**Background**

A university robotics laboratory teaches how jointed arms work and needs one arm of its own for courses and research. Industrial arms hide their mechanism and are hard to modify. We want a floor-standing robot arm with five axes and a two-finger gripper. Students must be able to see from outside how its shoulder and elbow are moved.

**Goals**

- Carry 5 kg at 1.3 m from the slew axis, over benches 0.9 m high.
- Slew through at least 270°, and cover 90° in 4 s. Shoulder and elbow reach at least 15°/s.
- Hold the gripper level or pointing straight down, and roll it through at least 270°.
- Grip objects from thin sheet to 300 mm wide, and hold 5 kg by friction alone.
- Keep pose and load when power fails or the emergency stop is pressed.
- Return to a taught point within 2 mm at full reach.

**Constraints**

- Quantity: one a year.
- Indoors, a few hours a day, inside a fence. People talk beside it, and nothing may leak on the floor.
- The floor has four M12 anchors, 90° apart on a 490 mm circle.
- A separate controller cabinet supplies 48 V DC at 1 kW for the main axes, and 24 V DC for everything smaller.
- Mass at most 250 kg, for the laboratory's hoist.
- Every motor, bearing and sensor must be replaceable by the laboratory's technicians.
- The maker is a general machine builder. Its own shop and regular suppliers offer casting, moulding, printing, gear cutting, machining, sheet and tube work, welding, forging, surface treatment and electronics assembly.

---

**What 5 kg at arm's length asks**

I put the shoulder 1,000 mm above the floor, just over the benches, with a 615 mm upper arm and a 660 mm forearm. The elbow won't straighten fully: at its most open the forearm still points 73° away from the upper arm's line. That puts the wrist 1,057 mm from the shoulder, and the pads another 530 mm on. The shoulder stands 40 mm behind the slew axis, so the reach is about 1.5 m.

I allow 7 kg for wrist and gripper, 6.3 kg for the forearm and 13 kg for the upper arm. With forearm and gripper level, the elbow needs 49 N × 1.19 m for the payload, 69 N × 0.78 m for the hand and 62 N × 0.3 m for the forearm, about 130 N·m. The wrist needs 49 × 0.53 + 69 × 0.12 = 34 N·m.

**Where the elbow's motor goes**

Hydraulic cylinders would show the motion well, but they bring a pump's noise and a risk of oil on the floor. Gearmotors in the joints are compact, but hide what students should see. I choose two ball screw drives that lean behind the column in plain view.

A drive between upper arm and forearm would be simplest for the elbow. But it weighs some 25 kg, and halfway up an arm leaning 60° forward it adds 250 N × 0.27 m = 67 N·m to the shoulder. So both drives rock on the column. The elbow's drive swings a lever that turns freely on the shoulder shaft, and a push rod passes the motion to the forearm's tail. Lever and tail are both 235 mm, and the rod is as long as the upper arm. This parallelogram leaves the shoulder's drive only the weight hanging at the elbow: 180 N × 0.53 m, plus about 28 N·m for the arm itself, so near 125 N·m.

The price is that the two axes can't reach all their ends together. The lever works only from 20° below level to 98° above.

**Screws, levers and their worst angles**

Each drive has a 300 W, 1,000 rpm motor and a 25 × 5 screw. I rate the thrust at 2.2 kN; the motor's 2.86 N·m could give 3.2 kN at 90% efficiency. What counts is the screw's distance from the shoulder axis at the ends of travel. For the elbow it falls to 119 mm, which gives 260 N·m; I rate the axis at 200. For the shoulder, on a 245 mm lever, it falls to 136 mm and gives 300 N·m. The screw moves 83 mm/s, so even with screw and lever square the axes turn at 19 and 20°/s.

The lever pin pulls 25 mm to one side of the screw. That 55 N·m is taken by ball bushings 60 mm apart on two Ø20 rods, at about 460 N each. The lever pin alone places each drive sideways, and the trunnion floats 3 mm either way, so sideways errors in the weldments don't load the guides. Urethane buffers stand round the screw itself, so a stop doesn't tilt the carriage.

**Turning the column with the cables inside**

A gearbox directly under the column, with the usual solid shaft, would leave no way through for cables. Instead a hollow spindle with a 40 mm bore runs in two taper roller bearings 185 mm apart. The arm's overturning moment of roughly 225 N·m, with no credit for the drives that balance it from behind, puts 1.2 kN on each. A 200 W gearmotor drives it through 22 and 118 teeth, 536:1 in all, for 34°/s at the motor's 3,000 rpm. At the axis's peak of 270 N·m the pinion pushes with 270 / 0.118 / cos 20° = 2.4 kN, against the gearbox's 3.2 kN.

Backlash matters here. The 0.08 mm at the gear becomes 1.0 mm at 1.5 m, and the gearbox's 7 arcmin adds 0.6 mm. The motor plate therefore slides 3 mm either way under its bulkhead, so that the mesh is set with a dial once the gear is in. The controller ends every move from the same side.

**A slim wrist and a wide grip**

The pitch axis has a strain wave gear inside the forearm's Ø76 head. Its 60 W motor sits beside the wrist housing, and 0.7 N·m × 121 × 0.6 gives 51 N·m. Roll uses a geared hollow spindle, with the gripper's motor standing inside it. A face slip ring feeds that motor, and parts when the gripper is unbolted.

Parallel jaws for 300 mm objects would need slides wider than that. Two 330 mm swinging fingers open to 356 mm from a body only 72 mm wide. A Tr14 × 3 screw pulls a slider with 1,800 N, and links shut the fingers. When they are shut the slider moves 36 mm per radian of finger, so each pad presses with 900 × 36 / 333 = 97 N. With rubber at a friction of 0.5, two pads hold 97 N against the payload's 49 N.

Fully open, the links lie only 8° from flat. Full nut force would then put 900 / sin 7.7° = 6.7 kN on each finger's links, so the driver must lower its current as the gripper opens.

**Building one**

For one arm a year, patterns and moulds make no sense. Base, column, upper arm and forearm are S235 weldments of laser-cut plate, folded sheet, tube and turned hubs. Bearing seats are bored after welding, and the cheeks of both forks are reamed in line, because weld heat moves them. Drive blocks, wrist and palm are milled from 6061 aluminium; shafts and gears are C45.

Away from its welds the forearm is strong enough. Its Ø33.7 × 8 neck carries about 114 N·m in a section of 3,470 mm³, which is 33 MPa against a yield of 235 MPa. The fillets at the neck's ends, and their fatigue, must still be worked out before release. The neck does bend: its free 92 mm lets the pads sink by nearly 1 mm under full load.

**Cables, assembly and service**

Motor cables for the two drives leave the plinth and lie in loops on the floor, as does the loom for the wrist's pitch. Leads for roll and gripper, and one for the elbow's fold sensor, climb through the spindle, with a turn in the column as slack. Inductive sensors mark the ends of slew, shoulder and elbow.

The slew unit is built on the bench and lowered into the drum, and its motor follows from below. Then come column, upper arm with elbow lever, push rod and forearm. Each screw drive is finished on the bench and slides sideways into its boss and onto its lever pin, so it comes off the same way. Wrist and gripper go on last. A hatch in the drum reaches the slew motor, grease nipple, sensors and junction board.

The slew motor comes out downward, and with its gearbox and shaft it is 293 mm long. So four Ø30 steel posts, 320 mm long, come with the arm. While the drum hangs from the hoist they are screwed into the plinth ring's M12 threads, and the lug bolts then hold the drum on top of them. It can't tip, because the plinth is anchored: the arm's 225 N·m and a 300 N push at the shoulder make 580 N·m, or 1.1 kN on a post. The leads to the plinth are first freed from the terminal strip, through the hatch. A strap from the column's brackets to two lugs keeps the arm from turning while the slew's brake is out.

A screw drive's motor takes its brake along, and the ball screw then runs back. So the hoist first takes that axis in a sling, with the gripper empty. For the shoulder it lifts at the elbow, with 131 + 28 / 0.53 = 184 N; for the elbow it lifts just behind the wrist, with 72 / 0.6 = 120 N. The other axis hangs on its own drive's brake, so only one drive is opened at a time.

**Check against the brief**

- 5 kg at 1.3 m: met with the gripper level, with about 1.5 m of reach. Pointing straight down at a bench, it reaches only about 0.9 m; whether that is enough is still to be asked of the laboratory, and 1.3 m would need longer arms. Elbow 130 of 200 N·m, shoulder 125 of 300, wrist 34 of 45.
- Slew 270°, and 90° in 4 s: range met with 300°. At 30°/s the turn takes 3 s plus starting and stopping; to be timed with the load.
- Shoulder and elbow 15°/s: met, 19 and 20.
- Gripper level or down: met while the forearm lies between level and 90° below, with ±90° of pitch. Roll is 300°: met.
- Grip to 300 mm: the opening is met, from pads touching to 356 mm. Friction hold: met by calculation on thin objects, with twice the payload. Missed at 300 mm: the fingers lean 25° there, against a friction angle of 27°, so almost no grip is left to carry the weight. Before release the gripper must be changed so that its pads stay parallel to each other at any opening. Still to be worked out are hinges for the pads, a second bar along each finger to guide them, and the room for its pivot at the palm.
- Power failure and emergency stop: all five axes have spring brakes, which also close when the stop button drops its contactor. The 4 N·m brake on each screw holds 5 kN, against at most 130 / 0.119 = 1.1 kN from the load, so shoulder and elbow are met. So is the slew, which bears no weight and is held with 0.4 N·m × 536 = 214 N·m. Pitch and roll are to be tested under load. The gripper's screw has a 4.4° lead angle and should lock itself; to be tested with vibration.
- Return within 2 mm: to be tested. Slew play alone could take 1.6 mm if a point were approached from both sides, and the neck's sag changes with the load.
- 48 V, 1 kW: met. The three drivers are limited to 8 + 6.5 + 6 A, or 984 W. Wrist and gripper motors, brakes and sensors run on the 24 V, as asked.
- Anchors: met, by four lugs on the floor ring, with 13.5 mm holes 90° apart on a 490 mm circle.
- 250 kg: estimated at 180 to 205 kg, to be weighed.
- Visible drives: met. Leaks: there is no hydraulic oil, but the slew's upper seal lets spent grease out on the collar, where it must be wiped off; to be tested. The collar also needs a raised rim before release, so that none can run down to the floor. Noise is to be tested.
- Service: met, with the posts and the sling. Motors, bearings and sensors are bought parts held by screws, nuts or press fits, except the trunnions' thrust washers, which are glued on, and the finger links' bronze sleeves, which are turned by the maker and pressed in. A new gripper motor needs its slip ring's holder bonded on, and the slew motor comes out only with the drum lifted off the plinth. There it stands bolted to its four posts while someone reaches under it. The hoist's sling carries upper arm or forearm while a screw drive or its motor is off.

The model doesn't have the parallel pads yet: its pads still tilt with the swinging fingers. The collar's raised rim and the four posts aren't drawn in it either.

design.py (build123d, millimetres) builds the pieces and their assembly, and ends with product, the parts list, where each made piece names the folder of its shop programs. Its other words: bodies: what moves as one, the first standing still; joins: how the copies of a body hold; joints: a tree, each at 0 in the pose drawn; stops: copies that meet at the end of a range; loops: pins that close a linkage; couples: gears, screws, belts and cables; cables: drawn only; order: each copy with the way it comes from, and how far; show: about six seconds of the product at work; stands: false if it is held, hung or bolted down; mounted: what a wall, door or bench holds; yearly: how many are made in a year; spec: the ratings, loads, sizes and flows of such a product; drives: what moves each axis; tools: tool points with their payload; tolerances: datums, sizes and fits that matter, by piece. Part 1 of 5:

FILE: design.py
"""Five-axis laboratory arm: two rocking ball screw drives, a parallelogram to the forearm, and a two-finger gripper."""

from math import acos, asin, atan2, cos, degrees, hypot, pi, radians, sin, sqrt, tan

from build123d import *


# ---- Axes and pose
SHOULDER = Vector(40, 0, 1000)
TRUNNION = Vector(410, 0, 725)
ARM_LENGTH, ARM_LEAN = 615, 3
FORE_LENGTH, FORE_RISE, FORE_SLOPE = 660, 53, 41
CRANK, SHOULDER_LEVER = 235, 245  # elbow lever and forearm tail are equal
DRIVE_Y = 110
HAND_TILT, HAND_ROLL, FINGER_ANGLE = 4, -40, 30
BASE_TURN = 3

# ---- Threads and fits
PITCH = {3: 0.5, 4: 0.7, 5: 0.8, 6: 1, 8: 1.25, 10: 1.5, 12: 1.75, 16: 2}
CLEAR = {3: 3.4, 4: 4.5, 5: 5.5, 6: 6.6, 8: 9, 10: 11, 12: 13.5}
HEAD_D = {3: 5.5, 4: 7, 5: 8.5, 6: 10, 8: 13, 10: 16, 12: 18, 16: 24}
COUNTERBORE = {4: 8, 5: 10, 6: 11, 8: 15, 10: 18}
SINK = 2.24  # ISO 10642 head, in diameters
SHOULDER_SCREW = {8: (6, 11, 13, 5.5), 16: (12, 18, 24, 11), 20: (16, 22, 30, 14)}  # ISO 7379, by shoulder: thread, its length, head and its height
SENSOR_L, SENSOR_GAP = 30, 1  # inductive sensors M8 x 1
LEAD_IN, RUN, SLIP, SNUG, TIGHT, WELD_GAP = 0.5, 0.05, 0.06, 0.02, 0.04, 0.4
KEYWAYS = {4: (2.5, 1.8), 5: (3, 2.3), 6: (3.5, 2.8)}  # DIN 6885, by the key's width: depth in the shaft and in the hub
RING_FIT, SLEW_FIT = 0.012, 0.03  # of a bearing's pressed ring: M7 or k6 for the ball bearings, N7 and m6 for the taper rollers
BUSH_CLOSE = 0.03  # a bush's bore closes by this much when it is pressed in

# ---- Bearings (bore, outside, width) and locknuts (thread, pitch, outside, height, face)
SLEW_BEARING, SHOULDER_BEARING, LEVER_BEARING, ELBOW_BEARING = (75, 115, 25), (35, 62, 14), (35, 62, 14), (25, 47, 12)
THRUST_BEARING, END_BEARING = (15, 35, 11), (15, 32, 9)
HEAD_BEARING, PITCH_BEARING, ROLL_BEARING, GRIP_BEARING = (30, 42, 7), (20, 32, 7), (40, 52, 7), (10, 26, 8)
SLEW_NUT, THRUST_NUT, ROLL_NUT, GRIP_NUT = (75, 2, 98, 13, 86), (15, 1, 25, 5, 21), (40, 1.5, 53, 8, 43.5), (10, 0.75, 18, 4, 13.5)
SHOULDER_NUT, ELBOW_NUT = (35, 1.5, 52, 8, 43.5), (25, 1.5, 38, 7, 32)

# ---- Base
DRUM_D, SHELL_T, FLOOR_T, RING_T = 400, 5, 10, 15
PLINTH_TOP, DRUM_TOP = 135, 510
FLOOR_RING_D, FLOOR_RING_BORE, ANCHOR_R = 420, 370, 245  # four M12 anchors on a 490 circle
RING_D, RING_BORE, LUG_R, LUG_W = 450, 380, 265, 50
PLINTH_H = PLINTH_TOP - RING_T - FLOOR_T
DRUM_FOOT, RIM_Z = PLINTH_TOP + RING_T, DRUM_TOP - 2 * RING_T
RIM_BORE, RIM_SCREW_R = 350, 187
PLINTH_GLAND_Z, PLINTH_GLAND_ANGLES = 85, (-76, -66, -56)
SOCKET_Z, SOCKET_ANGLE = 215, 184
HATCH_ANGLE, HATCH_SPAN, HATCH_Z, HATCH_H, HATCH_T, HATCH_LAP, HATCH_LAP_ANGLE, HATCH_SCREW_PITCH = 65, 52, 250, 150, 2, 16, 5, 120
COLLAR_D, COLLAR_H, COLLAR_WEB = 298, 55, 12  # 300 is the lathe's swing
COLLAR_BORE, COLLAR_SPIGOT, COLLAR_SCREW_R = 244, 254, 137
COLLAR_TOP = DRUM_TOP + COLLAR_H
TAG_ANGLE, TAG_SPAN, TAG_H, TAG_T, TAG_Z, TAG_SCREW_ANGLE = -78, 26, 14, 12, 533, 8
HOUSING_D, HOUSING_BORE, HOUSING_FLANGE_D, HOUSING_FLANGE_T, HOUSING_SCREW_R = 130, 105, 176, 12, 77
SEAL_BORE, SEAL_T, SEAL_GAP, SEAL_SLEEVE_L, BEARING_SPAN = 90, 12, 2, 15, 185
UPPER_SEAT = COLLAR_TOP - SEAL_T - SEAL_GAP - SLEW_BEARING[2]
LOWER_SEAT = UPPER_SEAT - BEARING_SPAN
HOUSING_FOOT, SLEW_NUT_Z, NIPPLE_Z = LOWER_SEAT - SEAL_GAP - SEAL_T, LOWER_SEAT - SEAL_SLEEVE_L, LOWER_SEAT + 35
BULKHEAD_Z, BULKHEAD_T, BULKHEAD_W, CABLE_BORE, PINION_OPENING = 270, 8, 130, 40, (76, 72)
MOTOR_PLATE, MOTOR_PLATE_T, MOTOR_PLATE_SCREWS, MESH_SET = (84, 128), 8, (44, 104), 3  # its slots set the slew's centres by 3 either way
SLEW_MOTOR_Z = BULKHEAD_Z - MOTOR_PLATE_T
SLEW_MODULE, SLEW_TEETH, PINION_TEETH, SLEW_THINNING = 2, 118, 22, 0.04  # both gears are thinned: 0.08 of backlash, 0.04 x module
PINION_X = SLEW_MODULE * (SLEW_TEETH + PINION_TEETH) / 2
GEAR_Z, GEAR_T, GEAR_WEB, GEAR_RECESS, GEAR_SCREW_R = 286, 20, 10, 210, 28
PINION_Z, PINION_HUB, PINION_HUB_D, PINION_H, PINION_BORE, PINION_KEY = 272, 12, 36, 36, 22, (6, 28)
PINION_KEYWAY = PINION_BORE / 2 + KEYWAYS[PINION_KEY[0]][1]
SLEW_GEARBOX_D, SLEW_GEARBOX_L, SLEW_PILOT, SLEW_MOTOR_SCREW_R, SLEW_JOURNAL = 90, 105, 68, 40, 30  # a size 90 servo gearbox
SLEW_MOTOR_L, SLEW_BRAKE_L, SLEW_ENCODER_L = 90, 30, 22
# The dog covers a limit sensor from 152.5 degrees until it meets the post's sleeve at 161
DOG_R, DOG_D, DOG_SHANK, SENSOR_ANGLES, POST_D, POST_H, POST_SLEEVE = 84, 28, 16, (0, 162, -162), 18, 24, (28, 15)
BOARD_X, BOARD_L, BOARD_W, BOARD_T, BOARD_HOLES, STANDOFF_H = -143, 70, 90, 1.6, (62, 82), 10
BOARD_PLUGS = {"J1": (-22, 33), "J2": (18.5, 33), "J3": (19, -20), "J4": (8, -34), "J5": (-27, 6), "J6": (-27, -7), "J7": (-27, -20)}
STRIP_X, STRIP_W, STRIP_L, STRIP_H, STRIP_SCREW_Y = 52, 24, 120, 24, 55

# ---- Column
TURNING_D, TURNING_Z, FLANGE_Z, SPINDLE_RECESS, SPINDLE_SCREW_R, SPINDLE_PILOT = 226, 567, 590, 6, 33, 72
SPINDLE_FOOT, SPINDLE_TOP = GEAR_Z + GEAR_T - 3, TURNING_Z + SPINDLE_RECESS
FLANGE_D, FLANGE_T, FLANGE_SPIGOT, FLANGE_SCREW_R, FLANGE_CLOCK, FLANGE_RECESS = 220, 20, 120, 92.5, 45, 6
COLUMN_D, COLUMN_WALL, COLUMN_TOP, CAP_T = 140, 5, 923, 10
COLUMN_Z = FLANGE_Z + FLANGE_T - FLANGE_RECESS
CAP_HOLE, CAP_HOLE_X = 40, 38
WINDOW_W, WINDOW_H, WINDOW_R, WINDOW_Z, WINDOW_ANGLE = 40, 72, 5, 755, 205
FORK, CHEEK_T, CHEEK_TIP_R, CHEEK_CENTRE, CHEEK_FRONT = COLUMN_D / 2, 10, 22, (-10, 933), 965
BAR_D, BAR_X = 40, -60
SHOULDER_BOLT, ELBOW_BOLT = (20, 20), (16, 16)  # diameter and length of the shoulder
FORK_PLAY = 1  # between a shaft and its far cheek, and under the far bolt's head
FIN_X, FIN_L, FIN_T, FIN_Y, FIN_Z, FIN_H = 68.5, 33, 10, 25, 735, 128
BRACKET_T, BRACKET_BEND, BRACKET_LIP, BRACKET_END_R = 4, 4, 24, 30
BRACKET_ROOT, BRACKET_LOW, BRACKET_HIGH, BRACKET_LIP_END = 72, 734, 864, 40
BRACKET_SCREWS = [(87, 750 + 32 * k) for k in range(4)]
# Its lever pin alone places a drive sideways. The trunnion floats either way between thrust washer and keeper, which takes up the weldments' errors
TRUNNION_FLOAT = 3
BOSS_D, BOSS_HALF, BOSS_BORE, BOSS_WAIST, THRUST_WASHER = 46, 68.5 - TRUNNION_FLOAT, 28, 26, (26, 44, 1.5)
KEEPER, KEEPER_Y, KEEPER_LEAN, KEEPER_SLOT_R = (8, 45), 16, -33, 4.1
KEEPER_SLOT = (14, 2 * (KEEPER_SLOT_R + TRUNNION_FLOAT))  # a drive rocks 12 degrees to either side of its keeper
TRUNNION_D, TRUNNION_BUSH_L, TRUNNION_FLANGE_D, TRUNNION_FLANGE_T, TRUNNION_SCREW_R = 25, 40, 60, 7.9, 23.5
SPACER_D, SPACER_T = 41, 5
LOOM_EYE, LOOM_X, CLIP_X, CLIP_ZS = 10, 29.5, 24, (200, 460)

# ---- Upper arm, levers and push rod
HUB_D, HUB_NEAR, HUB_FAR = 104, -38, FORK - SPACER_T
ARM_DEPTH, ARM_HALF, ARM_T, ARM_BEND, ARM_TOP, ARM_CAP_T, ARM_CAP_LIP, ARM_SEAM = 96, 35, 3, 3, 547, 4, 5, 0.05
ELBOW_CHEEK_T, ELBOW_CHEEK_R, ELBOW_CHEEK_DROP, ELBOW_TIP_R = 8, 44, 48, 16
LEVER_T, LEVER_ROOT, LEVER_END_R, LEVER_BOSS_D = 20, 72, 32, 44
CRANK_T, CRANK_Y, CRANK_ROOT, CRANK_END_R = 25, HUB_FAR, 56, 27
CRANK_BOSS_D, CRANK_BOSS_L, HUB_RECESS = 76, 20, 78  # the elbow lever's boss reaches into the arm's hub
CRANK_INNER = CRANK_T + CRANK_BOSS_L - CRANK_Y
SHOULDER_NUT_Y, ELBOW_NUT_Y = (half - FORK_PLAY - 1 - nut[3] for half, nut in ((FORK, SHOULDER_NUT), (ARM_HALF, ELBOW_NUT)))
ARM_SEATS = (CRANK_INNER + SPACER_T + SHOULDER_BEARING[2], SHOULDER_NUT_Y - SHOULDER_BEARING[2])
COVER_D, COVER_BORE, COVER_T, COVER_SCREW_R = 92, 46, 4, 38
PIN_D, PIN_JOURNAL, TAIL_JOURNAL, PIN_STUB = 20, 22, 29, 21
PIN_NECK, PIN_COLLAR, TAIL_SEAT = (24, 5.2), (30, 3.1), (16, 24)  # diameter and length
BUSH_D, BUSH_L, BUSH_FLANGE_D, BUSH_FLANGE_T = 23, 20, 30, 1.5  # ISO 3547
PIN_END = CRANK_Y - CRANK_T - PIN_JOURNAL
ROD_T, ROD_Y, ROD_EYES = 20, 18.3, (24, 30)
ROD_WIDTHS = ((0, 32), (280, 32), (385, 46), (ARM_LENGTH, 56))
PIN_CAP_D, PIN_CAP_T, TAIL_CAP = 44, 6, (62, 40)
# Folding, the push rod covers the elbow's sensor 1.5 degrees past the range and meets the buffer 4 past it; both act again before the arm comes straight
FOLD_PAD_Z, FOLD_PAD_W, FOLD_PAD_T, FOLD_BUFFER, FOLD_BUFFER_Y = 217, 30, 10, (20, 10), -25
FOLD_SENSOR, FOLD_TAB_W, FOLD_TAB_T, FOLD_TAB_Y = (85, 290), 24, 6, 3

# ---- Forearm: x runs back toward the tail from the elbow
BOX, BOX_WALL, BOX_FROM, BOX_TO, BOX_CAP_T = 50, 3, -62, 168, 6
NECK_D, NECK_WALL, NECK_FROM, NECK_TO = 33.7, 8, -220, -45
TUBE, TUBE_WALL, TUBE_FROM, TUBE_TO, TUBE_CAP_T = 40, 3, 42 - FORE_LENGTH, -163, 3
ELBOW_HUB_D, ELBOW_HUB_HALF, ELBOW_SPACER_D = 2 * FORE_RISE - BOX, ARM_HALF - SPACER_T, 30
ELBOW_SEATS = (ELBOW_BEARING[2] - ELBOW_HUB_HALF, ELBOW_NUT_Y - ELBOW_BEARING[2])
GUSSET_T, GUSSET_Y, GUSSET_SCREWS = 6, 16, ((-50, 14), (40, 14))
RIB_T, RIB_W, RIB_H, RIB_XS, RIB_END = 4, 8, 42, (18, 66), 82
TAIL_T, TAIL_W, TAIL_END_R = 25, 34, 22
EARTH_X, GROMMET_IN, GROMMET_OUT, GROMMET_HOLE = -176, -285, -540, 13
LOOM_POST_XS, LOOM_POST_H, VENT_AT, WIRE_PLUG = (GROMMET_IN + 18, GROMMET_IN - 18), 15, (-12, -18), (14, 44, 11)  # the plug's diameter, length and height
STRAP_W, STRAP_T, BOX_STRAP, TUBE_STRAPS = 14, 1.2, 98, (-212, -316)
LOOM_D, TIE_W, NECK_TIE = 8, 5, (-115, -16, 22)  # where the loom is tied to the neck
HEAD_DIA, SPIGOT, SPIGOT_L, SPIGOT_SCREWS = 76, 33.6, 52, (56, 80)
# The head houses a strain wave gear of size 17; its heights count from the head's middle toward the far side
WAVE_D, WAVE_SEAT, WAVE_FLANGE_T, WAVE_SCREW_R, WAVE_ROOM = 60, 8.5, 8.5, 27, 46
FLEX_D, FLEX_FOOT, FLEX_BOSS, FLEX_SCREW_R, FLEX_PILOT, WAVE_HUB = 43, -11.5, (27, 8.5), 9.5, 10, (4, 19)
WAVE_WEB, WAVE_GAP = 3, 0.8  # the generator's end web, by which it is screwed to its shaft, and its room under the cover

# ---- Linear drives: z runs up the screw from the trunnion, x back toward the spine
SCREW_D, SCREW_LEAD, GUIDE_D, GUIDE_X = 25, 5, 20, 37
BLOCK_L, BLOCK_W, BLOCK_FOOT, BLOCK_STEP, BLOCK_TOP, BLOCK_NECK = 114, 64, -80, 32, 62, (104, 56)
BLOCK_PAD_W, BLOCK_PAD_TOP, BLOCK_PAD_R, BLOCK_PAD_T = 68, 28, 20, 4
BLOCK_FACE = BLOCK_W / 2 + BLOCK_PAD_T
BLOCK_WINDOW, BLOCK_WINDOW_R, BLOCK_WINDOW_Z = (42, 44), 9, -46
BLOCK_THROAT, BLOCK_THROAT_DEPTH, BLOCK_PILOT, BLOCK_PILOT_DEPTH, BLOCK_BORE = (22, 40), 24, 36, 58, 30
GUARD_T, GUARD_PLAY, GUARD_SCREW_X = 2, 0.3, 16
THRUST_SEAT = BLOCK_TOP - 25
RETAINER_D, RETAINER_BORE, RETAINER_T, RETAINER_SCREW_R = 53, 27, 6, 22
BUFFER, FELT_RING = (27, 36, 8), (20, RETAINER_BORE, 5)
SPINE_T, SPINE_W, SPINE_SCREWS, SPINE_END_SCREW_Y = 25, 50, (-58, 8), 14
SPINE_X = (BLOCK_L + SPINE_T) / 2
# Going down, a carriage trips its sensor 235 above the trunnion and meets its buffer at 231, short of the elbow lever's dead centre at 226
STOP_TUBE_D, STOP_TUBE_WALL, STOP_FOOT, STOP_Z = 33.7, 3.2, BLOCK_TOP + 3, 178
LIMIT_LOW, LIMIT_HIGHS = 188, (702, 601)  # elbow drive, shoulder drive; each switches just outside the range
LIMITS = [(LIMIT_LOW, high) for high in LIMIT_HIGHS]
LEAD_CLIP_ZS, LEAD_CLIP_X, LEAD_CLIP_W, LEAD_CLIP_T, SENSOR_LEAD_D, SENSOR_LEAD_X = range(20, 700, 100), 63.5, 10, 1.5, 3, 75  # on the spine's flank
END_Z, END_T, END_W, END_FRONT, GUIDE_SEAT, END_HOLE = 724, 15, 56, -53, 8, 24
END_FLOAT, END_COVER_T = 1, 2  # the end bearing floats either way between its seat's floor and its cover: the thrust pair alone places the screw
END_BEARING_Z = END_Z + END_T - END_FLOAT - END_BEARING[2]
STOP_SLEEVE_L, STOP_SLEEVE_WEB, STOP_SPIGOT = 100, 3, (21, 3.5)  # the spigot's bore and length
BUFFER_TOPS = (END_Z, END_Z - STOP_SLEEVE_L)  # elbow drive, shoulder drive
CARRIAGE_L, CARRIAGE_H, CARRIAGE_INNER, CARRIAGE_PLATE_T, BUSHING = 110, 90, 40, 5, (20, 28, 30)
NUT_Z = CARRIAGE_H / 2 + CARRIAGE_PLATE_T
BUSH_SEAT, COLLAR_RECESS = 35, 31
PIN_KEEPER_T, PIN_KEEPER_SCREW_R, PIN_KEEPER_TURN = 4, 38, -18  # turned so that a key passes the lever
NUT_D, NUT_L, NUT_FLANGE, NUT_SCREW_R = 40, 30, (62, 48, 10), 25.5  # DIN 69051 form B
NUT_SCREW_ANGLES = (45, 90, 135, 225, 270, 315)
LID_D, LID_T, LID_SPIGOT, LID_SCREW_R, LID_BLOCK_SCREWS = 168, 10, 3, 76.5, (84, 40)
LID_CABLE_Y, LID_GLAND_H = 60, 20
CAN_D, CAN_WALL, CAN_RING_T, CAN_RING_BORE, CAN_FOOT, CAN_FLOOR_T = 156, 2, 10, 138, -375, 3
CAN_TOP, MOTOR_FACE = BLOCK_FOOT - LID_T - CAN_RING_T, BLOCK_FOOT - LID_T - LID_SPIGOT
CAN_BOSS_D, CAN_BOSS_H, CAN_BOSS_HOLE, CAN_BOSS_Z, CAN_BOSS_ANGLES = 42, 8, 25, -342, (-120, -30)
TERMINAL_Z, TERMINAL_PITCH = -235, 40
MOTOR_SOCKET_Z, MOTOR_SOCKET, MOTOR_PLUG = -125, (30, 66, 40), (24, 65, 25)  # width, reach from the axis and height
MOTOR_D, MOTOR_L, MOTOR_PILOT, MOTOR_SCREW_R, BRAKE_L, ENCODER_L = 100, 185, 60, 57.5, 40, 24
COUPLING_Z, COUPLING_D, COUPLING_L, COUPLING_HUB, COUPLING_SLIT = -66, 30, 40, 16, 1
COUPLING_SCREWS, COUPLING_SCREW_X, COUPLING_SCREW_SEAT, COUPLING_TURN = (7, 33), 10.75, 5, 155  # turned so that a key reaches its clamp screws through the block's throat
MOTOR_SHAFT, MOTOR_KEY, SCREW_END, SCREW_KEY = 14, (5, 14), 12, (4, 14)

# ---- Wrist and gripper: z is 0 on the pitch axis
YOKE_W, YOKE_T, YOKE_Y, YOKE_FOOT, YOKE_TOPS, YOKE_SCREW_X, YOKE_HOLE = 46, 12, TUBE / 2 + 1, -42, (19, 25), 12, 27
YOKE_RECESS, YOKE_RECESS_DEPTH = 29, 5
BRIDGE_SCREW_X, EAR_SCREW_Z, EAR_COUNTERBORE = 28, -12, 9.5
PITCH_STOP, PITCH_STOP_R, PITCH_PIN, PITCH_PIN_DEPTH, YOKE_EAR_X = 93, 36, (8, 20), 12, 40  # the far yoke's ears meet a pin in the head
PITCH_OFFSET, PITCH_MOTOR_D, PITCH_MOTOR_L = 92, 62, 40
PITCH_CASE_D, PITCH_CASE_T, PITCH_BOSS_H, PITCH_SCREWS, PITCH_BRAKE, PITCH_ENCODER_L = 54, 18, 4, (30, 32), (56, 22), 18
PITCH_SHAFT, PITCH_KEY, PITCH_KEY_L, PITCH_KEY_SEAT, PITCH_TAP = 10, 3, 12, 1.8, 12
WRIST_L, WRIST_W, BRIDGE_T, WRIST_H, WRIST_SCREWS = 72, 68, 10, 70, (60, 56)
WRIST_TOP = YOKE_FOOT - BRIDGE_T
WRIST_FOOT = WRIST_TOP - WRIST_H
ROLL_SEAT, ROLL_PLATE_T, WRIST_CABLE_X, WRIST_BORE, ROLL_BORE = -81, 6, 19, 54, 29
ROLL_FLOAT, ROLL_SPACER_D, ROLL_WAIST = 1, 46, (36, 24)  # the lower bearing places the spindle, and the upper outer ring floats
# The gripper's face slip ring: its contact block is a spigot in the housing's bore, and its disc's holder in the spindle's
CONTACT_H, CONTACT_SCREW_Y, TRACK_T, TRACK_PITCH, HOLDER_SKIRT, HOLDER_RIM = 10, 18, 4, 2.3, 12, 3
ROLL_MODULE, ROLL_TEETH, ROLL_PINION_TEETH, ROLL_GEAR_Z, ROLL_GEAR_T, ROLL_PINION_HUB, ROLL_THINNING = 1.5, 54, 26, -146, 12, 8, 0.06
ROLL_X = ROLL_MODULE * (ROLL_TEETH + ROLL_PINION_TEETH) / 2
ROLL_MOTOR_D, ROLL_MOTOR_L, ROLL_BRAKE_L, ROLL_ENCODER_L, ROLL_MOTOR_SCREW_R, ROLL_PILOT = 44, 72, 13, 7, 16.5, 22
ROLL_STOP_R, ROLL_STOP_ANGLE, ROLL_PIN_DEPTH, ROLL_DOG_DEPTH = 32, 150, 9, 7  # the dog stands opposite the stop, and meets it at 169 degrees either way
ROLL_HOME_Z, ROLL_HOME_HOLE, ROLL_HOME_ANGLE = -98, 14, -degrees(atan2(WRIST_SCREWS[1], WRIST_SCREWS[0]))  # through the housing's corner
TOOL_Z, TOOL_PILOT, TOOL_SCREW_R, TOOL_RECESS, TOOL_RECESS_DEPTH = -156, 63, 25, 31.5, 10  # ISO 9409-1-50-4-M6
PALM_L, PALM_W, PALM_FLANGE_W, PALM_FLANGE_T, PALM_FOOT = 72, 39.6, 64, 10, -207
NOSE_L, NOSE_W, NOSE_FOOT = 38.8, 32, -230
GRIP_SEAT, GRIP_FACE, CUP_FLOOR = -218, -170, 4
GRIP_MOTOR_D, GRIP_GEAR_L, GRIP_MOTOR_L, GRIP_ENCODER, GRIP_MOTOR_SCREW_R = 26, 36, 57, (16, 9), 8.5
GRIP_TAIL, GRIP_SET_Z = GRIP_FACE + GRIP_GEAR_L + GRIP_MOTOR_L, GRIP_FACE - CUP_FLOOR / 2
TRACK_Z = GRIP_TAIL + GRIP_ENCODER[1] + 0.5
CUP_FOOT, CUP_TOP = GRIP_SEAT + 2 * GRIP_BEARING[2], TOOL_Z + TOOL_RECESS_DEPTH
PIVOT_X, PIVOT_Z, FINGER_PIN_D, FINGER_GAP, FINGER_BUSH = 25, -195, 10, 40, (10, 12, 12)
FINGER_L, FINGER_W, FINGER_T, LINK_AT, FINGER_HOLE = 330, 20, 10, 170, 8
LINK_L, LINK_W, LINK_EYE, LINK_T, LINK_PIN_D, LINK_BUSH_D = 111, 14, 20, 3, 10, 12
PAD_L, PAD_W, PAD_T = 280, 24, 6
PAD_STRIP_L, PAD_STRIP_T, BAR_STRIP_L, BAR_STRIP_T = 270, 2, 145, 3
SLIDER_L, SLIDER_W, SLIDER_BELOW, SLIDER_ABOVE, GRIP_ROD_X, GRIP_ROD_D, GRIP_ROD_SEAT = 41, 26, 8, 22, 15, 6, 9.5
LEAD_D, GRIP_LEAD, LEAD_NUT_THREAD = 14, 3, 20
ROD_PIN, ROD_PIN_Z = (2.5, 30), NOSE_FOOT + 4.5
LINK_PLAY = 0.2


# ---- Frames
def polar(r, angle, z=0.0):
    return Vector(r * cos(radians(angle)), r * sin(radians(angle)), z)


def spot(frame, x=0.0, y=0.0, z=0.0):
    return (frame * Pos(x, y, z)).position


def way(frame, x=0.0, y=0.0, z=0.0):
    return spot(frame, x, y, z) - frame.position


def near(y, x=0.0, z=0.0):
    """A piece's z toward -y, its y upward."""
    return Pos(x, y, z) * Rot(90, 0, 0)


def far(y, x=0.0, z=0.0):
    """A piece's z toward +y."""
    return Pos(x, y, z) * Rot(-90, 0, 0)


def under(z, x=0.0, y=0.0):
    """A piece's z downward."""
    return Pos(x, y, z) * Rot(180, 0, 0)


def radial(r, angle, z):
    """A piece's z outward from an upright axis."""
    return Rot(0, 0, angle) * Pos(r, 0, z) * Rot(0, 90, 0)


def ring(r, count, start=0.0, z=0.0, down=False):
    return [Pos(polar(r, start + 360 * k / count, z)) * Rot(180 * down, 0, 0) for k in range(count)]


def corners(size, z=0.0, down=False):
    return [Pos(i * size[0] / 2, j * size[1] / 2, z) * Rot(180 * down, 0, 0) for j in (-1, 1) for i in (-1, 1)]


def linkage(angle):
    """The links' slope and the slider's height at an angle of the fingers."""
    slope = acos((PIVOT_X + LINK_AT * sin(radians(angle))) / LINK_L)
    return degrees(slope), PIVOT_Z - LINK_AT * cos(radians(angle)) + LINK_L * sin(slope)


BASE = Rot(0, 0, BASE_TURN)
ARM = Pos(SHOULDER) * Rot(0, ARM_LEAN, 0)
LEVER = Pos(SHOULDER) * Rot(0, -FORE_SLOPE, 0)
ELBOW = spot(ARM, z=ARM_LENGTH)
FORE = Pos(ELBOW) * Rot(0, -FORE_SLOPE, 0)
TAIL_EYE = spot(FORE, CRANK)
LEVER_EYES = (spot(LEVER, CRANK), spot(ARM, SHOULDER_LEVER))  # elbow drive, shoulder drive
ROD = Pos(LEVER_EYES[0]) * Rot(0, ARM_LEAN, 0)
SIDES = (-1, 1)
DRIVES = [Pos(TRUNNION + Vector(0, side * DRIVE_Y, 0)) * Rot(0, degrees(atan2((eye - TRUNNION).X, (eye - TRUNNION).Z)), 0) for side, eye in zip(SIDES, LEVER_EYES)]
BLOCKS = [DRIVES[0], DRIVES[1] * Rot(0, 0, 180)]  # +y faces the bracket
CARRIAGES = [block * Pos(0, 0, (eye - TRUNNION).length) for block, eye in zip(BLOCKS, LEVER_EYES)]
WRIST = Pos(spot(FORE, -FORE_LENGTH, 0, FORE_RISE)) * Rot(0, -HAND_TILT, 0)
HAND = WRIST * Rot(0, 0, HAND_ROLL)
HALVES = [HAND, HAND * Rot(0, 0, 180)]
FINGERS = [half * Pos(PIVOT_X, 0, PIVOT_Z) * Rot(0, -FINGER_ANGLE, 0) for half in HALVES]
LINK_SLOPE, SLIDER_Z = linkage(FINGER_ANGLE)
LINKS = [half * Pos(0, 0, SLIDER_Z) * Rot(0, LINK_SLOPE, 0) for half in HALVES]
SHUT_ANGLE = degrees(asin((PAD_W / 2 + PAD_STRIP_T - PIVOT_X) / (FINGER_L + PAD_T)))  # the strips meet before the lead nut reaches the palm's nose
GRIP_TRAVEL = linkage(SHUT_ANGLE)[1] - SLIDER_Z
GRIP_ROD_FOOT = SLIDER_Z - SLIDER_BELOW


# ---- Sketches and holes that many pieces share
def half_section(*points):
    """Half of a round piece's section, from corners (diameter, z) or (diameter, z, chamfer)."""
    spots, out = [Vector(p[0] / 2, 0, p[1]) for p in points], []
    for k, (p, here) in enumerate(zip(points, spots)):
        beside = (spots[k - 1], spots[(k + 1) % len(spots)])
        out += [here + (other - here).normalized() * p[2] for other in beside] if len(p) > 2 and p[2] else [here]
    return Face(Wire.make_polygon(out))


def sleeve(bore, outside, length, edge=LEAD_IN):
    return half_section((bore, 0, edge), (outside, 0, edge), (outside, length, edge), (bore, length, edge))


def belt(*circles):
    """The outline drawn tight round circles (x, y, r), given anticlockwise; r = 0 is a corner."""
    normals, edges = [], []
    for a, b in zip(circles, circles[1:] + circles[:1]):
        normals.append(degrees(atan2(b[1] - a[1], b[0] - a[0]) - acos((a[2] - b[2]) / hypot(b[0] - a[0], b[1] - a[1]))))
    on = lambda c, angle: Vector(c[0], c[1]) + polar(c[2], angle)
    for k, c in enumerate(circles):
        start, sweep = normals[k - 1], (normals[k] - normals[k - 1]) % 360
        if c[2]:
            edges.append(Edge.make_three_point_arc(on(c, start), on(c, start + sweep / 2), on(c, start + sweep)))
        edges.append(Edge.make_line(on(c, normals[k]), on(circles[(k + 1) % len(circles)], normals[k])))
    return Face(Wire(edges))


def gear_outline(module, teeth, thinning):
    """Involute teeth of 20 degrees, with a tooth on +x."""
    pitch_r, pressure = module * teeth / 2, radians(20)
    base_r, tip_r, root_r = pitch_r * cos(pressure), pitch_r + module, pitch_r - 1.25 * module
    involute = lambda r: tan(acos(base_r / r)) - acos(base_r / r)
    half = lambda r: degrees((pi * module / 2 - thinning) / (2 * pitch_r) + involute(pitch_r) - involute(max(r, base_r)))
    foot_r, edges = max(base_r, root_r), []
    for k in range(teeth):
        at = lambda r, side, k=k: polar(r, 360 * k / teeth + side * half(r))
        for side in SIDES:
            edges.append(Edge.make_three_point_arc(at(foot_r, side), at((2 * foot_r + tip_r) / 3, side), at(tip_r, side)))
            if foot_r > root_r:
                edges.append(Edge.make_line(at(root_r, side), at(foot_r, side)))
        edges += [Edge.make_line(at(tip_r, -1), at(tip_r, 1)), Edge.make_line(at(root_r, 1), at(root_r, -1, k + 1))]
    return Face(Wire(edges))


class RoundCut(BasePartObject):
    """A hole down from each location, by its (diameter, depth) steps."""

    def __init__(self, *steps):
        section = half_section((0, 0), *((d, -depth) for d, depth in steps), *([(0, -steps[-1][1])] if steps[-1][0] else []))
        super().__init__(Solid.revolve(section, 360, Axis.Z), mode=Mode.SUBTRACT)


class Bore(RoundCut):
    def __init__(self, d, depth, lead=0.0):
        super().__init__(*([(d + 2 * lead, 0)] if lead else []), (d, lead), (d, depth))


class TappedHole(RoundCut):
    def __init__(self, d, depth):
        core, drilled = d - PITCH[d], depth + 2 * PITCH[d]
        super().__init__((d, 0), (d, depth), (core, depth), (core, drilled), (0, drilled + 0.3 * core))


class DowelHole(RoundCut):
    def __init__(self, d, depth, spare=0.0):
        super().__init__((d, 0), (d, depth), (d - 0.2, depth), (d - 0.2, depth + spare + 0.05), (0, depth + spare + 0.3 * d))


class SunkHole(RoundCut):
    def __init__(self, d, depth):
        super().__init__((SINK * d, 0), (CLEAR[d], (SINK * d - CLEAR[d]) / 2), (CLEAR[d], depth))


class CapHole(RoundCut):
    def __init__(self, d, depth, head):
        super().__init__((COUNTERBORE[d], 0), (COUNTERBORE[d], head), (CLEAR[d], head), (CLEAR[d], depth))


UP = (Align.CENTER, Align.CENTER, Align.MIN)
DOWN = (Align.CENTER, Align.CENTER, Align.MAX)
OUT = (Align.MIN, Align.CENTER, Align.MIN)


def key_place(shaft, key, z):
    """Where a key lies in its seat, on the shaft's +x side."""
    return Pos(shaft / 2 - KEYWAYS[key[0]][0], 0, z)


# ---- Base
def lugged_ring(outside, bore, lug_r, thickness, hole):
    with BuildPart() as part:
        with BuildSketch() as plan:
            Circle(outside / 2)
            for angle in (0, 90):
                SlotCenterToCenter(2 * lug_r, LUG_W, rotation=angle)
            fillet([v for v in plan.vertices() if abs(hypot(v.X, v.Y) - outside / 2) < 0.01 and min(abs(v.X), abs(v.Y)) > 1], 8)
            Circle(bore / 2, mode=Mode.SUBTRACT)
        extrude(amount=thickness)
        with Locations(ring(lug_r, 4, z=thickness)):
            Bore(hole, thickness)
    return part.part


def make_floor_ring():
    return lugged_ring(FLOOR_RING_D, FLOOR_RING_BORE, ANCHOR_R, FLOOR_T, CLEAR[12])


def make_plinth_ring():
    return lugged_ring(RING_D, RING_BORE, LUG_R, RING_T, 12)


def make_foot_ring():
    return lugged_ring(RING_D, RING_BORE, LUG_R, RING_T, CLEAR[12])


def make_plinth_shell():
    with BuildPart() as part:
        revolve(sleeve(DRUM_D - 2 * SHELL_T, DRUM_D, PLINTH_H, 0), Axis.Z)
        with Locations([radial(DRUM_D / 2, a, PLINTH_GLAND_Z - FLOOR_T) for a in PLINTH_GLAND_ANGLES]):
            Bore(16, 2 * SHELL_T)  # M16 x 1.5 for the glands
    return part.part


HATCH = Pos(0, 0, HATCH_Z - HATCH_H / 2 - HATCH_LAP) * Rot(0, 0, HATCH_ANGLE)
HATCH_HOLES = [radial(DRUM_D / 2 + HATCH_T, i * (HATCH_SPAN + HATCH_LAP_ANGLE) / 2, HATCH_LAP + (HATCH_H + j * HATCH_SCREW_PITCH) / 2) for i in SIDES for j in SIDES]


def make_drum_shell():
    opening = Pos(0, 0, HATCH_Z - HATCH_H / 2 - DRUM_FOOT) * Rot(0, 0, HATCH_ANGLE - HATCH_SPAN / 2) * sleeve(RING_BORE, RING_D, HATCH_H, 0)
    with BuildPart() as part:
        revolve(sleeve(DRUM_D - 2 * SHELL_T, DRUM_D, RIM_Z - DRUM_FOOT, 0), Axis.Z)
        revolve(opening, Axis.Z, HATCH_SPAN, mode=Mode.SUBTRACT)  # way to the slew motor, sensors, board and terminals
        with Locations([Pos(0, 0, -DRUM_FOOT) * HATCH * hole for hole in HATCH_HOLES]):
            Bore(5, 2 * SHELL_T)
        with Locations(radial(DRUM_D / 2, SOCKET_ANGLE, SOCKET_Z - DRUM_FOOT)):
            Bore(25, 2 * SHELL_T)  # M25 x 1.5 for the socket
    return part.part


def make_hatch_cover():
    span = HATCH_SPAN + 2 * HATCH_LAP_ANGLE
    with BuildPart() as part:
        revolve(Rot(0, 0, -span / 2) * sleeve(DRUM_D, DRUM_D + 2 * HATCH_T, HATCH_H + 2 * HATCH_LAP, 0), Axis.Z, span)
        with Locations(HATCH_HOLES):
            Bore(CLEAR[5], 2 * HATCH_T)
    return part.part


def make_drum_rim():
    with BuildPart() as part:
        revolve(sleeve(RIM_BORE, DRUM_D, RING_T, 0), Axis.Z)
        with Locations(ring(RIM_SCREW_R, 12, 15, RING_T)):
            Bore(8, RING_T)
    return part.part


def make_bulkhead():
    with BuildPart() as part:
        with BuildSketch():
            Circle(DRUM_D / 2 - SHELL_T - WELD_GAP / 2)
            Rectangle(DRUM_D, BULKHEAD_W, mode=Mode.INTERSECT)
            Circle(CABLE_BORE * 3 / 4, mode=Mode.SUBTRACT)
            with Locations((PINION_X, 0)):
                RectangleRounded(*PINION_OPENING, 8, mode=Mode.SUBTRACT)
            with Locations((-DOG_R, 0)):
                Circle((POST_D + WELD_GAP) / 2, mode=Mode.SUBTRACT)
        extrude(amount=BULKHEAD_T)
        with Locations([Pos(PINION_X, 0) * p for p in corners(MOTOR_PLATE_SCREWS, BULKHEAD_T)]):
            Bore(8, BULKHEAD_T)
        with Locations([polar(DOG_R, a, BULKHEAD_T) for a in SENSOR_ANGLES]):
            Bore(8, BULKHEAD_T)  # M8 x 1 for the sensors
        with Locations([Pos(BOARD_X, 0) * p for p in corners(BOARD_HOLES, BULKHEAD_T)]):
            Bore(3, BULKHEAD_T)
        with Locations([(STRIP_X, s * STRIP_SCREW_Y, BULKHEAD_T) for s in SIDES]):
            Bore(6, BULKHEAD_T)
    return part.part


def make_motor_plate():
    """Slides under the bulkhead, so that the mesh is set from below once the gear is in."""
    with BuildPart() as part:
        with BuildSketch():
            RectangleRounded(*MOTOR_PLATE, 16)
            Circle(SLEW_PILOT / 2 + 0.1, mode=Mode.SUBTRACT)
            with GridLocations(*MOTOR_PLATE_SCREWS, 2, 2):
                SlotCenterToCenter(2 * MESH_SET, CLEAR[8], mode=Mode.SUBTRACT)
        extrude(amount=MOTOR_PLATE_T)
        with Locations(ring(SLEW_MOTOR_SCREW_R, 4, 45, MOTOR_PLATE_T)):
            Bore(CLEAR[6], MOTOR_PLATE_T)
    return part.part


def make_stop_post():
    """The slew's dog meets its sleeve 11 degrees past either end of the range."""
    with BuildPart() as part:
        Cylinder(POST_D / 2, POST_H, align=UP)
    return part.part


def make_top_plate():
    with BuildPart() as part:
        revolve(sleeve(COLLAR_SPIGOT + 0.5, DRUM_D, RING_T, 0), Axis.Z)
        with Locations(ring(RIM_SCREW_R, 12, 15, RING_T)):
            SunkHole(8, RING_T)
        with Locations(ring(COLLAR_SCREW_R, 12, 0, RING_T)):
            Bore(8, RING_T)
    return part.part


def make_collar():
    web = COLLAR_H - COLLAR_WEB
    with BuildPart() as part:
        revolve(half_section((COLLAR_BORE, -4, LEAD_IN), (COLLAR_SPIGOT, -4, 1), (COLLAR_SPIGOT, 0), (COLLAR_D, 0, 1), (COLLAR_D, COLLAR_H, 1.5),
                             (HOUSING_D, COLLAR_H, LEAD_IN), (HOUSING_D, web, 1), (COLLAR_BORE, web)), Axis.Z)
        with Locations(ring(COLLAR_SCREW_R, 12, 0, COLLAR_H)):
            CapHole(8, COLLAR_H, 10)
        with Locations(ring(HOUSING_SCREW_R, 6, 0, COLLAR_H)):
            SunkHole(8, COLLAR_WEB)
        with Locations([radial(COLLAR_D / 2, TAG_ANGLE + s * TAG_SCREW_ANGLE, TAG_Z - DRUM_TOP) for s in SIDES]):
            TappedHole(4, 9)
    return part.part


def make_red_tag():
    """Marks the slew's zero."""
    with BuildPart() as part:
        with BuildSketch(Plane.XZ) as section:
            with Locations((COLLAR_D / 2 + TAG_T / 2, 0)):
                Rectangle(TAG_T, TAG_H)
            chamfer(section.vertices().group_by(Axis.X)[-1], 2)
        revolve(section.sketch.rotate(Axis.Z, -TAG_SPAN / 2), Axis.Z, TAG_SPAN)
        with Locations([radial(COLLAR_D / 2 + TAG_T, s * TAG_SCREW_ANGLE, 0) for s in SIDES]):
            CapHole(4, TAG_T + 1, 7)
    return part.part


def make_bearing_housing():
    """Sealed at both ends, and filled with grease through a nipple that faces the hatch. The upper seal goes in with its lip outward, and lets air and spent grease out."""
    seat, lower, upper = SLEW_BEARING[1] - SLEW_FIT, LOWER_SEAT + SLEW_BEARING[2] - HOUSING_FOOT, UPPER_SEAT - HOUSING_FOOT
    top, flange = COLLAR_TOP - HOUSING_FOOT, COLLAR_TOP - COLLAR_WEB - HOUSING_FOOT
    with BuildPart() as part:
        revolve(half_section((seat, 0, 1), (HOUSING_D, 0, 1), (HOUSING_D, flange - HOUSING_FLANGE_T), (HOUSING_FLANGE_D, flange - HOUSING_FLANGE_T, 1),
                             (HOUSING_FLANGE_D, flange, 1), (HOUSING_D - SLIP, flange), (HOUSING_D - SLIP, top, 1), (seat, top, 1), (seat, upper),
                             (HOUSING_BORE, upper), (HOUSING_BORE, lower), (seat, lower)), Axis.Z)
        with Locations(ring(HOUSING_SCREW_R, 6, 0, flange)):
            Bore(8, HOUSING_FLANGE_T)
        with Locations(radial(HOUSING_D / 2, HATCH_ANGLE, NIPPLE_Z - HOUSING_FOOT)):
            Bore(6, HOUSING_D / 4)
    return part.part


def make_slew_pinion():
    with BuildPart() as part:
        extrude(Pos(0, 0, PINION_HUB) * Rot(0, 0, 180 / PINION_TEETH) * gear_outline(SLEW_MODULE, PINION_TEETH, SLEW_THINNING), PINION_H - PINION_HUB, dir=(0, 0, 1))
        Cylinder(PINION_HUB_D / 2, PINION_HUB, align=UP)
        Cylinder(PINION_BORE / 2, PINION_H, align=UP, mode=Mode.SUBTRACT)
        Box(PINION_KEYWAY, PINION_KEY[0], PINION_H, align=OUT, mode=Mode.SUBTRACT)  # DIN 6885 keyway
        with Locations(radial(PINION_HUB_D / 2, 90, PINION_HUB / 2)):
            Bore(5, 10)
    return part.part


def make_junction_board():
    with BuildPart() as part:
        Box(BOARD_L, BOARD_W, BOARD_T, align=UP)
        with Locations(corners(BOARD_HOLES, BOARD_T)):
            Bore(3.2, BOARD_T)
    return part.part


# ---- Column
def make_spindle():
    journal, top = SLEW_BEARING[0], SPINDLE_TOP - SPINDLE_FOOT
    shoulder, thread_end = UPPER_SEAT + SLEW_BEARING[2] - SPINDLE_FOOT, SLEW_NUT_Z - SPINDLE_FOOT
    with BuildPart() as part:  # the pilot is snug, so that the gear runs true; M75 x 2 between it and the relief
        revolve(half_section((CABLE_BORE, 0, 1), (SPINDLE_PILOT - SNUG, 0, LEAD_IN), (SPINDLE_PILOT - SNUG, 6), (journal, 6, 1.2), (journal, thread_end - 1),
                             (journal - 3, thread_end - 1), (journal - 3, thread_end + 4), (journal, thread_end + 4), (journal, shoulder - 28), (journal + SLEW_FIT, shoulder - 27),
                             (journal + SLEW_FIT, shoulder), (SEAL_BORE - 4, shoulder),
                             (SEAL_BORE - SLIP, shoulder + 1.5), (SEAL_BORE - SLIP, top, LEAD_IN), (CABLE_BORE, top, 1)), Axis.Z)
        with Locations(ring(SPINDLE_SCREW_R, 6, 0, top)):
            TappedHole(8, 15)
        with Locations(polar(SPINDLE_SCREW_R, 30, top)):
            DowelHole(8, 10)
        with Locations(ring(GEAR_SCREW_R, 6, 0, 0, True)):
            TappedHole(8, 16)
        with Locations(Pos(polar(GEAR_SCREW_R, 30)) * under(0)):
            DowelHole(8, 10)
    return part.part


def make_slew_gear():
    pilot = SPINDLE_FOOT - GEAR_Z
    with BuildPart() as part:
        extrude(gear_outline(SLEW_MODULE, SLEW_TEETH, SLEW_THINNING), GEAR_T, dir=(0, 0, 1))
        revolve(half_section((0, 0), (GEAR_RECESS + 1, 0), (GEAR_RECESS, LEAD_IN), (GEAR_RECESS, GEAR_T - GEAR_WEB), (CABLE_BORE, GEAR_T - GEAR_WEB, LEAD_IN),
                             (CABLE_BORE, pilot, LEAD_IN), (SPINDLE_PILOT, pilot), (SPINDLE_PILOT, GEAR_T - LEAD_IN), (SPINDLE_PILOT + 1, GEAR_T), (0, GEAR_T)), Axis.Z, mode=Mode.SUBTRACT)
        with Locations(ring(GEAR_SCREW_R, 6, 0, pilot)):
            Bore(CLEAR[8], GEAR_WEB)
        with Locations(polar(GEAR_SCREW_R, 30, pilot)):
            Bore(8, GEAR_WEB)
        with Locations((DOG_R, 0, GEAR_T)):
            Bore(DOG_SHANK, GEAR_WEB)
    return part.part


def make_slew_dog():
    """Its solid face is the sensors' target."""
    head, shank = GEAR_T - GEAR_WEB, DOG_SHANK + TIGHT
    with BuildPart() as part:
        revolve(half_section((0, 0), (DOG_D, 0, LEAD_IN), (DOG_D, head, LEAD_IN), (shank, head), (shank, GEAR_T, 1), (0, GEAR_T)), Axis.Z)
    return part.part


def make_seal_sleeve():
    """Between the lower cone and its nut; the lower seal runs on it."""
    with BuildPart() as part:
        revolve(sleeve(SLEW_BEARING[0] + SLIP, SEAL_BORE - SLIP, SEAL_SLEEVE_L, 1), Axis.Z)
    return part.part


def make_turning_flange():
    top = FLANGE_Z - TURNING_Z
    with BuildPart() as part:
        revolve(half_section((SEAL_BORE, 0, LEAD_IN), (TURNING_D, 0, 1), (TURNING_D, top, 2), (FLANGE_SPIGOT - SLIP, top), (FLANGE_SPIGOT - SLIP, top + 4, 1),
                             (CABLE_BORE, top + 4, 1), (CABLE_BORE, SPINDLE_RECESS, LEAD_IN), (SEAL_BORE, SPINDLE_RECESS)), Axis.Z)
        with Locations(ring(SPINDLE_SCREW_R, 6, 0, top + 4)):
            CapHole(8, top, 8)
        with Locations(polar(SPINDLE_SCREW_R, 30, top + 4)):
            Bore(8, top)
        with Locations(ring(FLANGE_SCREW_R, 6, FLANGE_CLOCK, top)):
            Bore(10, top)
        with Locations(polar(FLANGE_SCREW_R, FLANGE_CLOCK + 30, top)):
            Bore(8, top)
    return part.part

def make_column_flange():
    seat = FLANGE_T - FLANGE_RECESS
    with BuildPart() as part:
        revolve(half_section((FLANGE_SPIGOT, 0, 1), (FLANGE_D, 0, LEAD_IN), (FLANGE_D, FLANGE_T, 2), (COLUMN_D + WELD_GAP, FLANGE_T, LEAD_IN),
                             (COLUMN_D + WELD_GAP, seat), (FLANGE_SPIGOT, seat, LEAD_IN)), Axis.Z)
        with Locations(ring(FLANGE_SCREW_R, 6, FLANGE_CLOCK, FLANGE_T)):
            CapHole(10, FLANGE_T, 10)
        with Locations(polar(FLANGE_SCREW_R, FLANGE_CLOCK + 30, FLANGE_T)):
            Bore(8, FLANGE_T)
    return part.part


def make_column_tube():
    with BuildPart() as part:
        revolve(sleeve(COLUMN_D - 2 * COLUMN_WALL, COLUMN_D, COLUMN_TOP - COLUMN_Z, 0), Axis.Z)
        with BuildSketch(Plane.YZ):
            with Locations((0, WINDOW_Z - COLUMN_Z)):
                RectangleRounded(WINDOW_W, WINDOW_H, WINDOW_R)
        extrude(amount=COLUMN_D, mode=Mode.SUBTRACT)
    return part.part


def make_column_cap():
    with BuildPart() as part:
        with BuildSketch() as plan:
            Rectangle(COLUMN_D, COLUMN_D)
            fillet(plan.vertices().group_by(Axis.X)[-1], 45)
            fillet(plan.vertices().group_by(Axis.X)[0], 3)
            with Locations((CAP_HOLE_X, 0)):  # cable way
                Circle(CAP_HOLE / 2, mode=Mode.SUBTRACT)
        extrude(amount=CAP_T)
    return part.part


def make_cross_bar():
    with BuildPart() as part:
        Cylinder(BAR_D / 2, 2 * FORK, align=UP)
    return part.part


def make_shoulder_cheek():
    x, z = CHEEK_CENTRE[0] - SHOULDER.X, CHEEK_CENTRE[1] - SHOULDER.Z
    with BuildPart() as part:
        extrude(belt((x, z, FORK), (0, 0, CHEEK_TIP_R), (x - FORK + 5, CHEEK_FRONT - SHOULDER.Z, 5)), CHEEK_T, dir=(0, 0, 1))
        with Locations(Pos(0, 0, CHEEK_T), under(0)):
            Bore(SHOULDER_BOLT[0], CHEEK_T / 2, LEAD_IN)
    return part.part


def make_column_fin():
    with BuildPart() as part:
        Box(FIN_L, FIN_H, FIN_T, align=(Align.MIN, Align.MIN, Align.MIN))
        with Locations([(x - FIN_X, z - FIN_Z, FIN_T) for x, z in BRACKET_SCREWS]):
            Bore(8, FIN_T)
    return part.part


def bracket_edges():
    """The web's lower and upper edge about the trunnion: its corner at the root, and its lip's start, heading, outward way and length."""
    out = []
    for z, side in ((BRACKET_LOW, -1), (BRACKET_HIGH, 1)):
        root = Vector(BRACKET_ROOT - TRUNNION.X, z - TRUNNION.Z)
        heading = degrees(atan2(-root.Y, -root.X) + side * asin(BRACKET_END_R / root.length))
        out.append((root, root + polar(4 * (side < 0), heading), polar(1, heading), polar(side, heading + 90), sqrt(root.length**2 - BRACKET_END_R**2) - BRACKET_LIP_END))
    return out


def bracket(hand):
    """A tapered channel; its web lies on z = 0 and its lips rise toward hand * z."""
    (low, *_), (high, *_) = edges = bracket_edges()
    outer = BRACKET_BEND + BRACKET_T
    with BuildPart() as part:
        extrude(belt((low.X, low.Y, 0), (0, 0, BRACKET_END_R), (high.X, high.Y, 0)), BRACKET_T, dir=(0, 0, hand))
        for _, start, heading, outward, length in edges:
            with BuildSketch(Plane(start, x_dir=outward, z_dir=outward.cross(Vector(0, 0, hand)))):
                with Locations((0, outer)):
                    Circle(outer)
                    Circle(BRACKET_BEND, mode=Mode.SUBTRACT)
                Rectangle(outer, outer, align=Align.MIN, mode=Mode.INTERSECT)
                with Locations((BRACKET_BEND, outer)):
                    Rectangle(BRACKET_T, BRACKET_LIP - outer, align=Align.MIN)
            extrude(amount=length, dir=heading)
        Cylinder((BOSS_D + WELD_GAP) / 2, 2 * BRACKET_T, mode=Mode.SUBTRACT)
        with Locations([(x - TRUNNION.X, z - TRUNNION.Z) for x, z in BRACKET_SCREWS]):
            Cylinder(CLEAR[8] / 2, 2 * BRACKET_T, mode=Mode.SUBTRACT)
    return part.part


def make_near_bracket():
    return bracket(1)


def make_far_bracket():
    return bracket(-1)


def make_trunnion_boss():
    with BuildPart() as part:
        seat, top = TRUNNION_BUSH_L + 1, 2 * BOSS_HALF
        revolve(half_section((BOSS_BORE, 0, LEAD_IN), (BOSS_D, 0, LEAD_IN), (BOSS_D, top, LEAD_IN), (BOSS_BORE, top, LEAD_IN), (BOSS_BORE, top - seat),
                             (BOSS_WAIST, top - seat), (BOSS_WAIST, seat), (BOSS_BORE, seat)), Axis.Z)
        with Locations([radial(BOSS_D / 2, 90 - KEEPER_LEAN, BOSS_HALF + s * KEEPER_Y) for s in SIDES]):
            Bore(KEEPER[0], BOSS_D)
    return part.part


def pivot_shaft(half, cheek, head_d, nut, nut_z, bolt):
    """A head and a locknut hold its bearings and spacers. The near bolt draws the head against its cheek; the far bolt seats on its own shoulder, and slides in its cheek."""
    d, end, (shoulder, length) = nut[0], half - FORK_PLAY, bolt
    size, thread_l, *_ = SHOULDER_SCREW[shoulder]
    with BuildPart() as part:
        revolve(half_section((size - PITCH[size], -half), (head_d, -half, 1), (head_d, SPACER_T - half, 0.3), (d, SPACER_T - half), (d, nut_z - 2), (d - 2.2, nut_z - 2), (d - 2.2, nut_z + 1),
                             (d, nut_z + 1), (d, end, 1), (size - PITCH[size], end)), Axis.Z)
        for place, depth in ((under(-half), length - cheek + 1), (Pos(0, 0, end), length - cheek - 2 * FORK_PLAY)):
            with Locations(place):
                Bore(shoulder, depth, LEAD_IN)
                Bore(size, depth + thread_l + 3)
    return part.part


def spacer(bearing, outside, length):
    with BuildPart() as part:
        revolve(sleeve(bearing[0] + 0.1, outside, length, 0.3), Axis.Z)
    return part.part


def make_shoulder_shaft():
    return pivot_shaft(FORK, CHEEK_T, SPACER_D, SHOULDER_NUT, SHOULDER_NUT_Y, SHOULDER_BOLT)


def make_shoulder_spacer():
    return spacer(SHOULDER_BEARING, SPACER_D, SPACER_T)


def make_lever_spacer():
    return spacer(LEVER_BEARING, SPACER_D, CRANK_T + CRANK_BOSS_L - 2 * LEVER_BEARING[2])


def make_arm_spacer():
    return spacer(SHOULDER_BEARING, SPACER_D, ARM_SEATS[1] - ARM_SEATS[0])


# ---- Upper arm
def bearing_hub(outside, start, end, bearing, seats, recess=0):
    seat, shoulder, edge = bearing[1] - RING_FIT, bearing[1] - 6, LEAD_IN if outside < 60 else 2
    face = seats[0] - bearing[2]
    mouth = [(seat, face, LEAD_IN), (recess, face), (recess, start, LEAD_IN)] if recess else [(seat, start, LEAD_IN)]
    with BuildPart() as part:
        revolve(half_section(*mouth, (outside, start, edge), (outside, end, edge), (seat, end, LEAD_IN), (seat, seats[1]), (shoulder, seats[1]), (shoulder, seats[0]), (seat, seats[0])), Axis.Z)
    return part.part


def make_arm_hub():
    return bearing_hub(HUB_D, HUB_NEAR, HUB_FAR, SHOULDER_BEARING, ARM_SEATS, HUB_RECESS)


ARM_FLAT = ARM_DEPTH / 2 - ARM_T - ARM_BEND
ARM_COPE, ARM_FOOT = (sqrt((HUB_D / 2) ** 2 - x**2) for x in (ARM_FLAT, ARM_FLAT + ARM_BEND))  # where web and flanges meet the hub
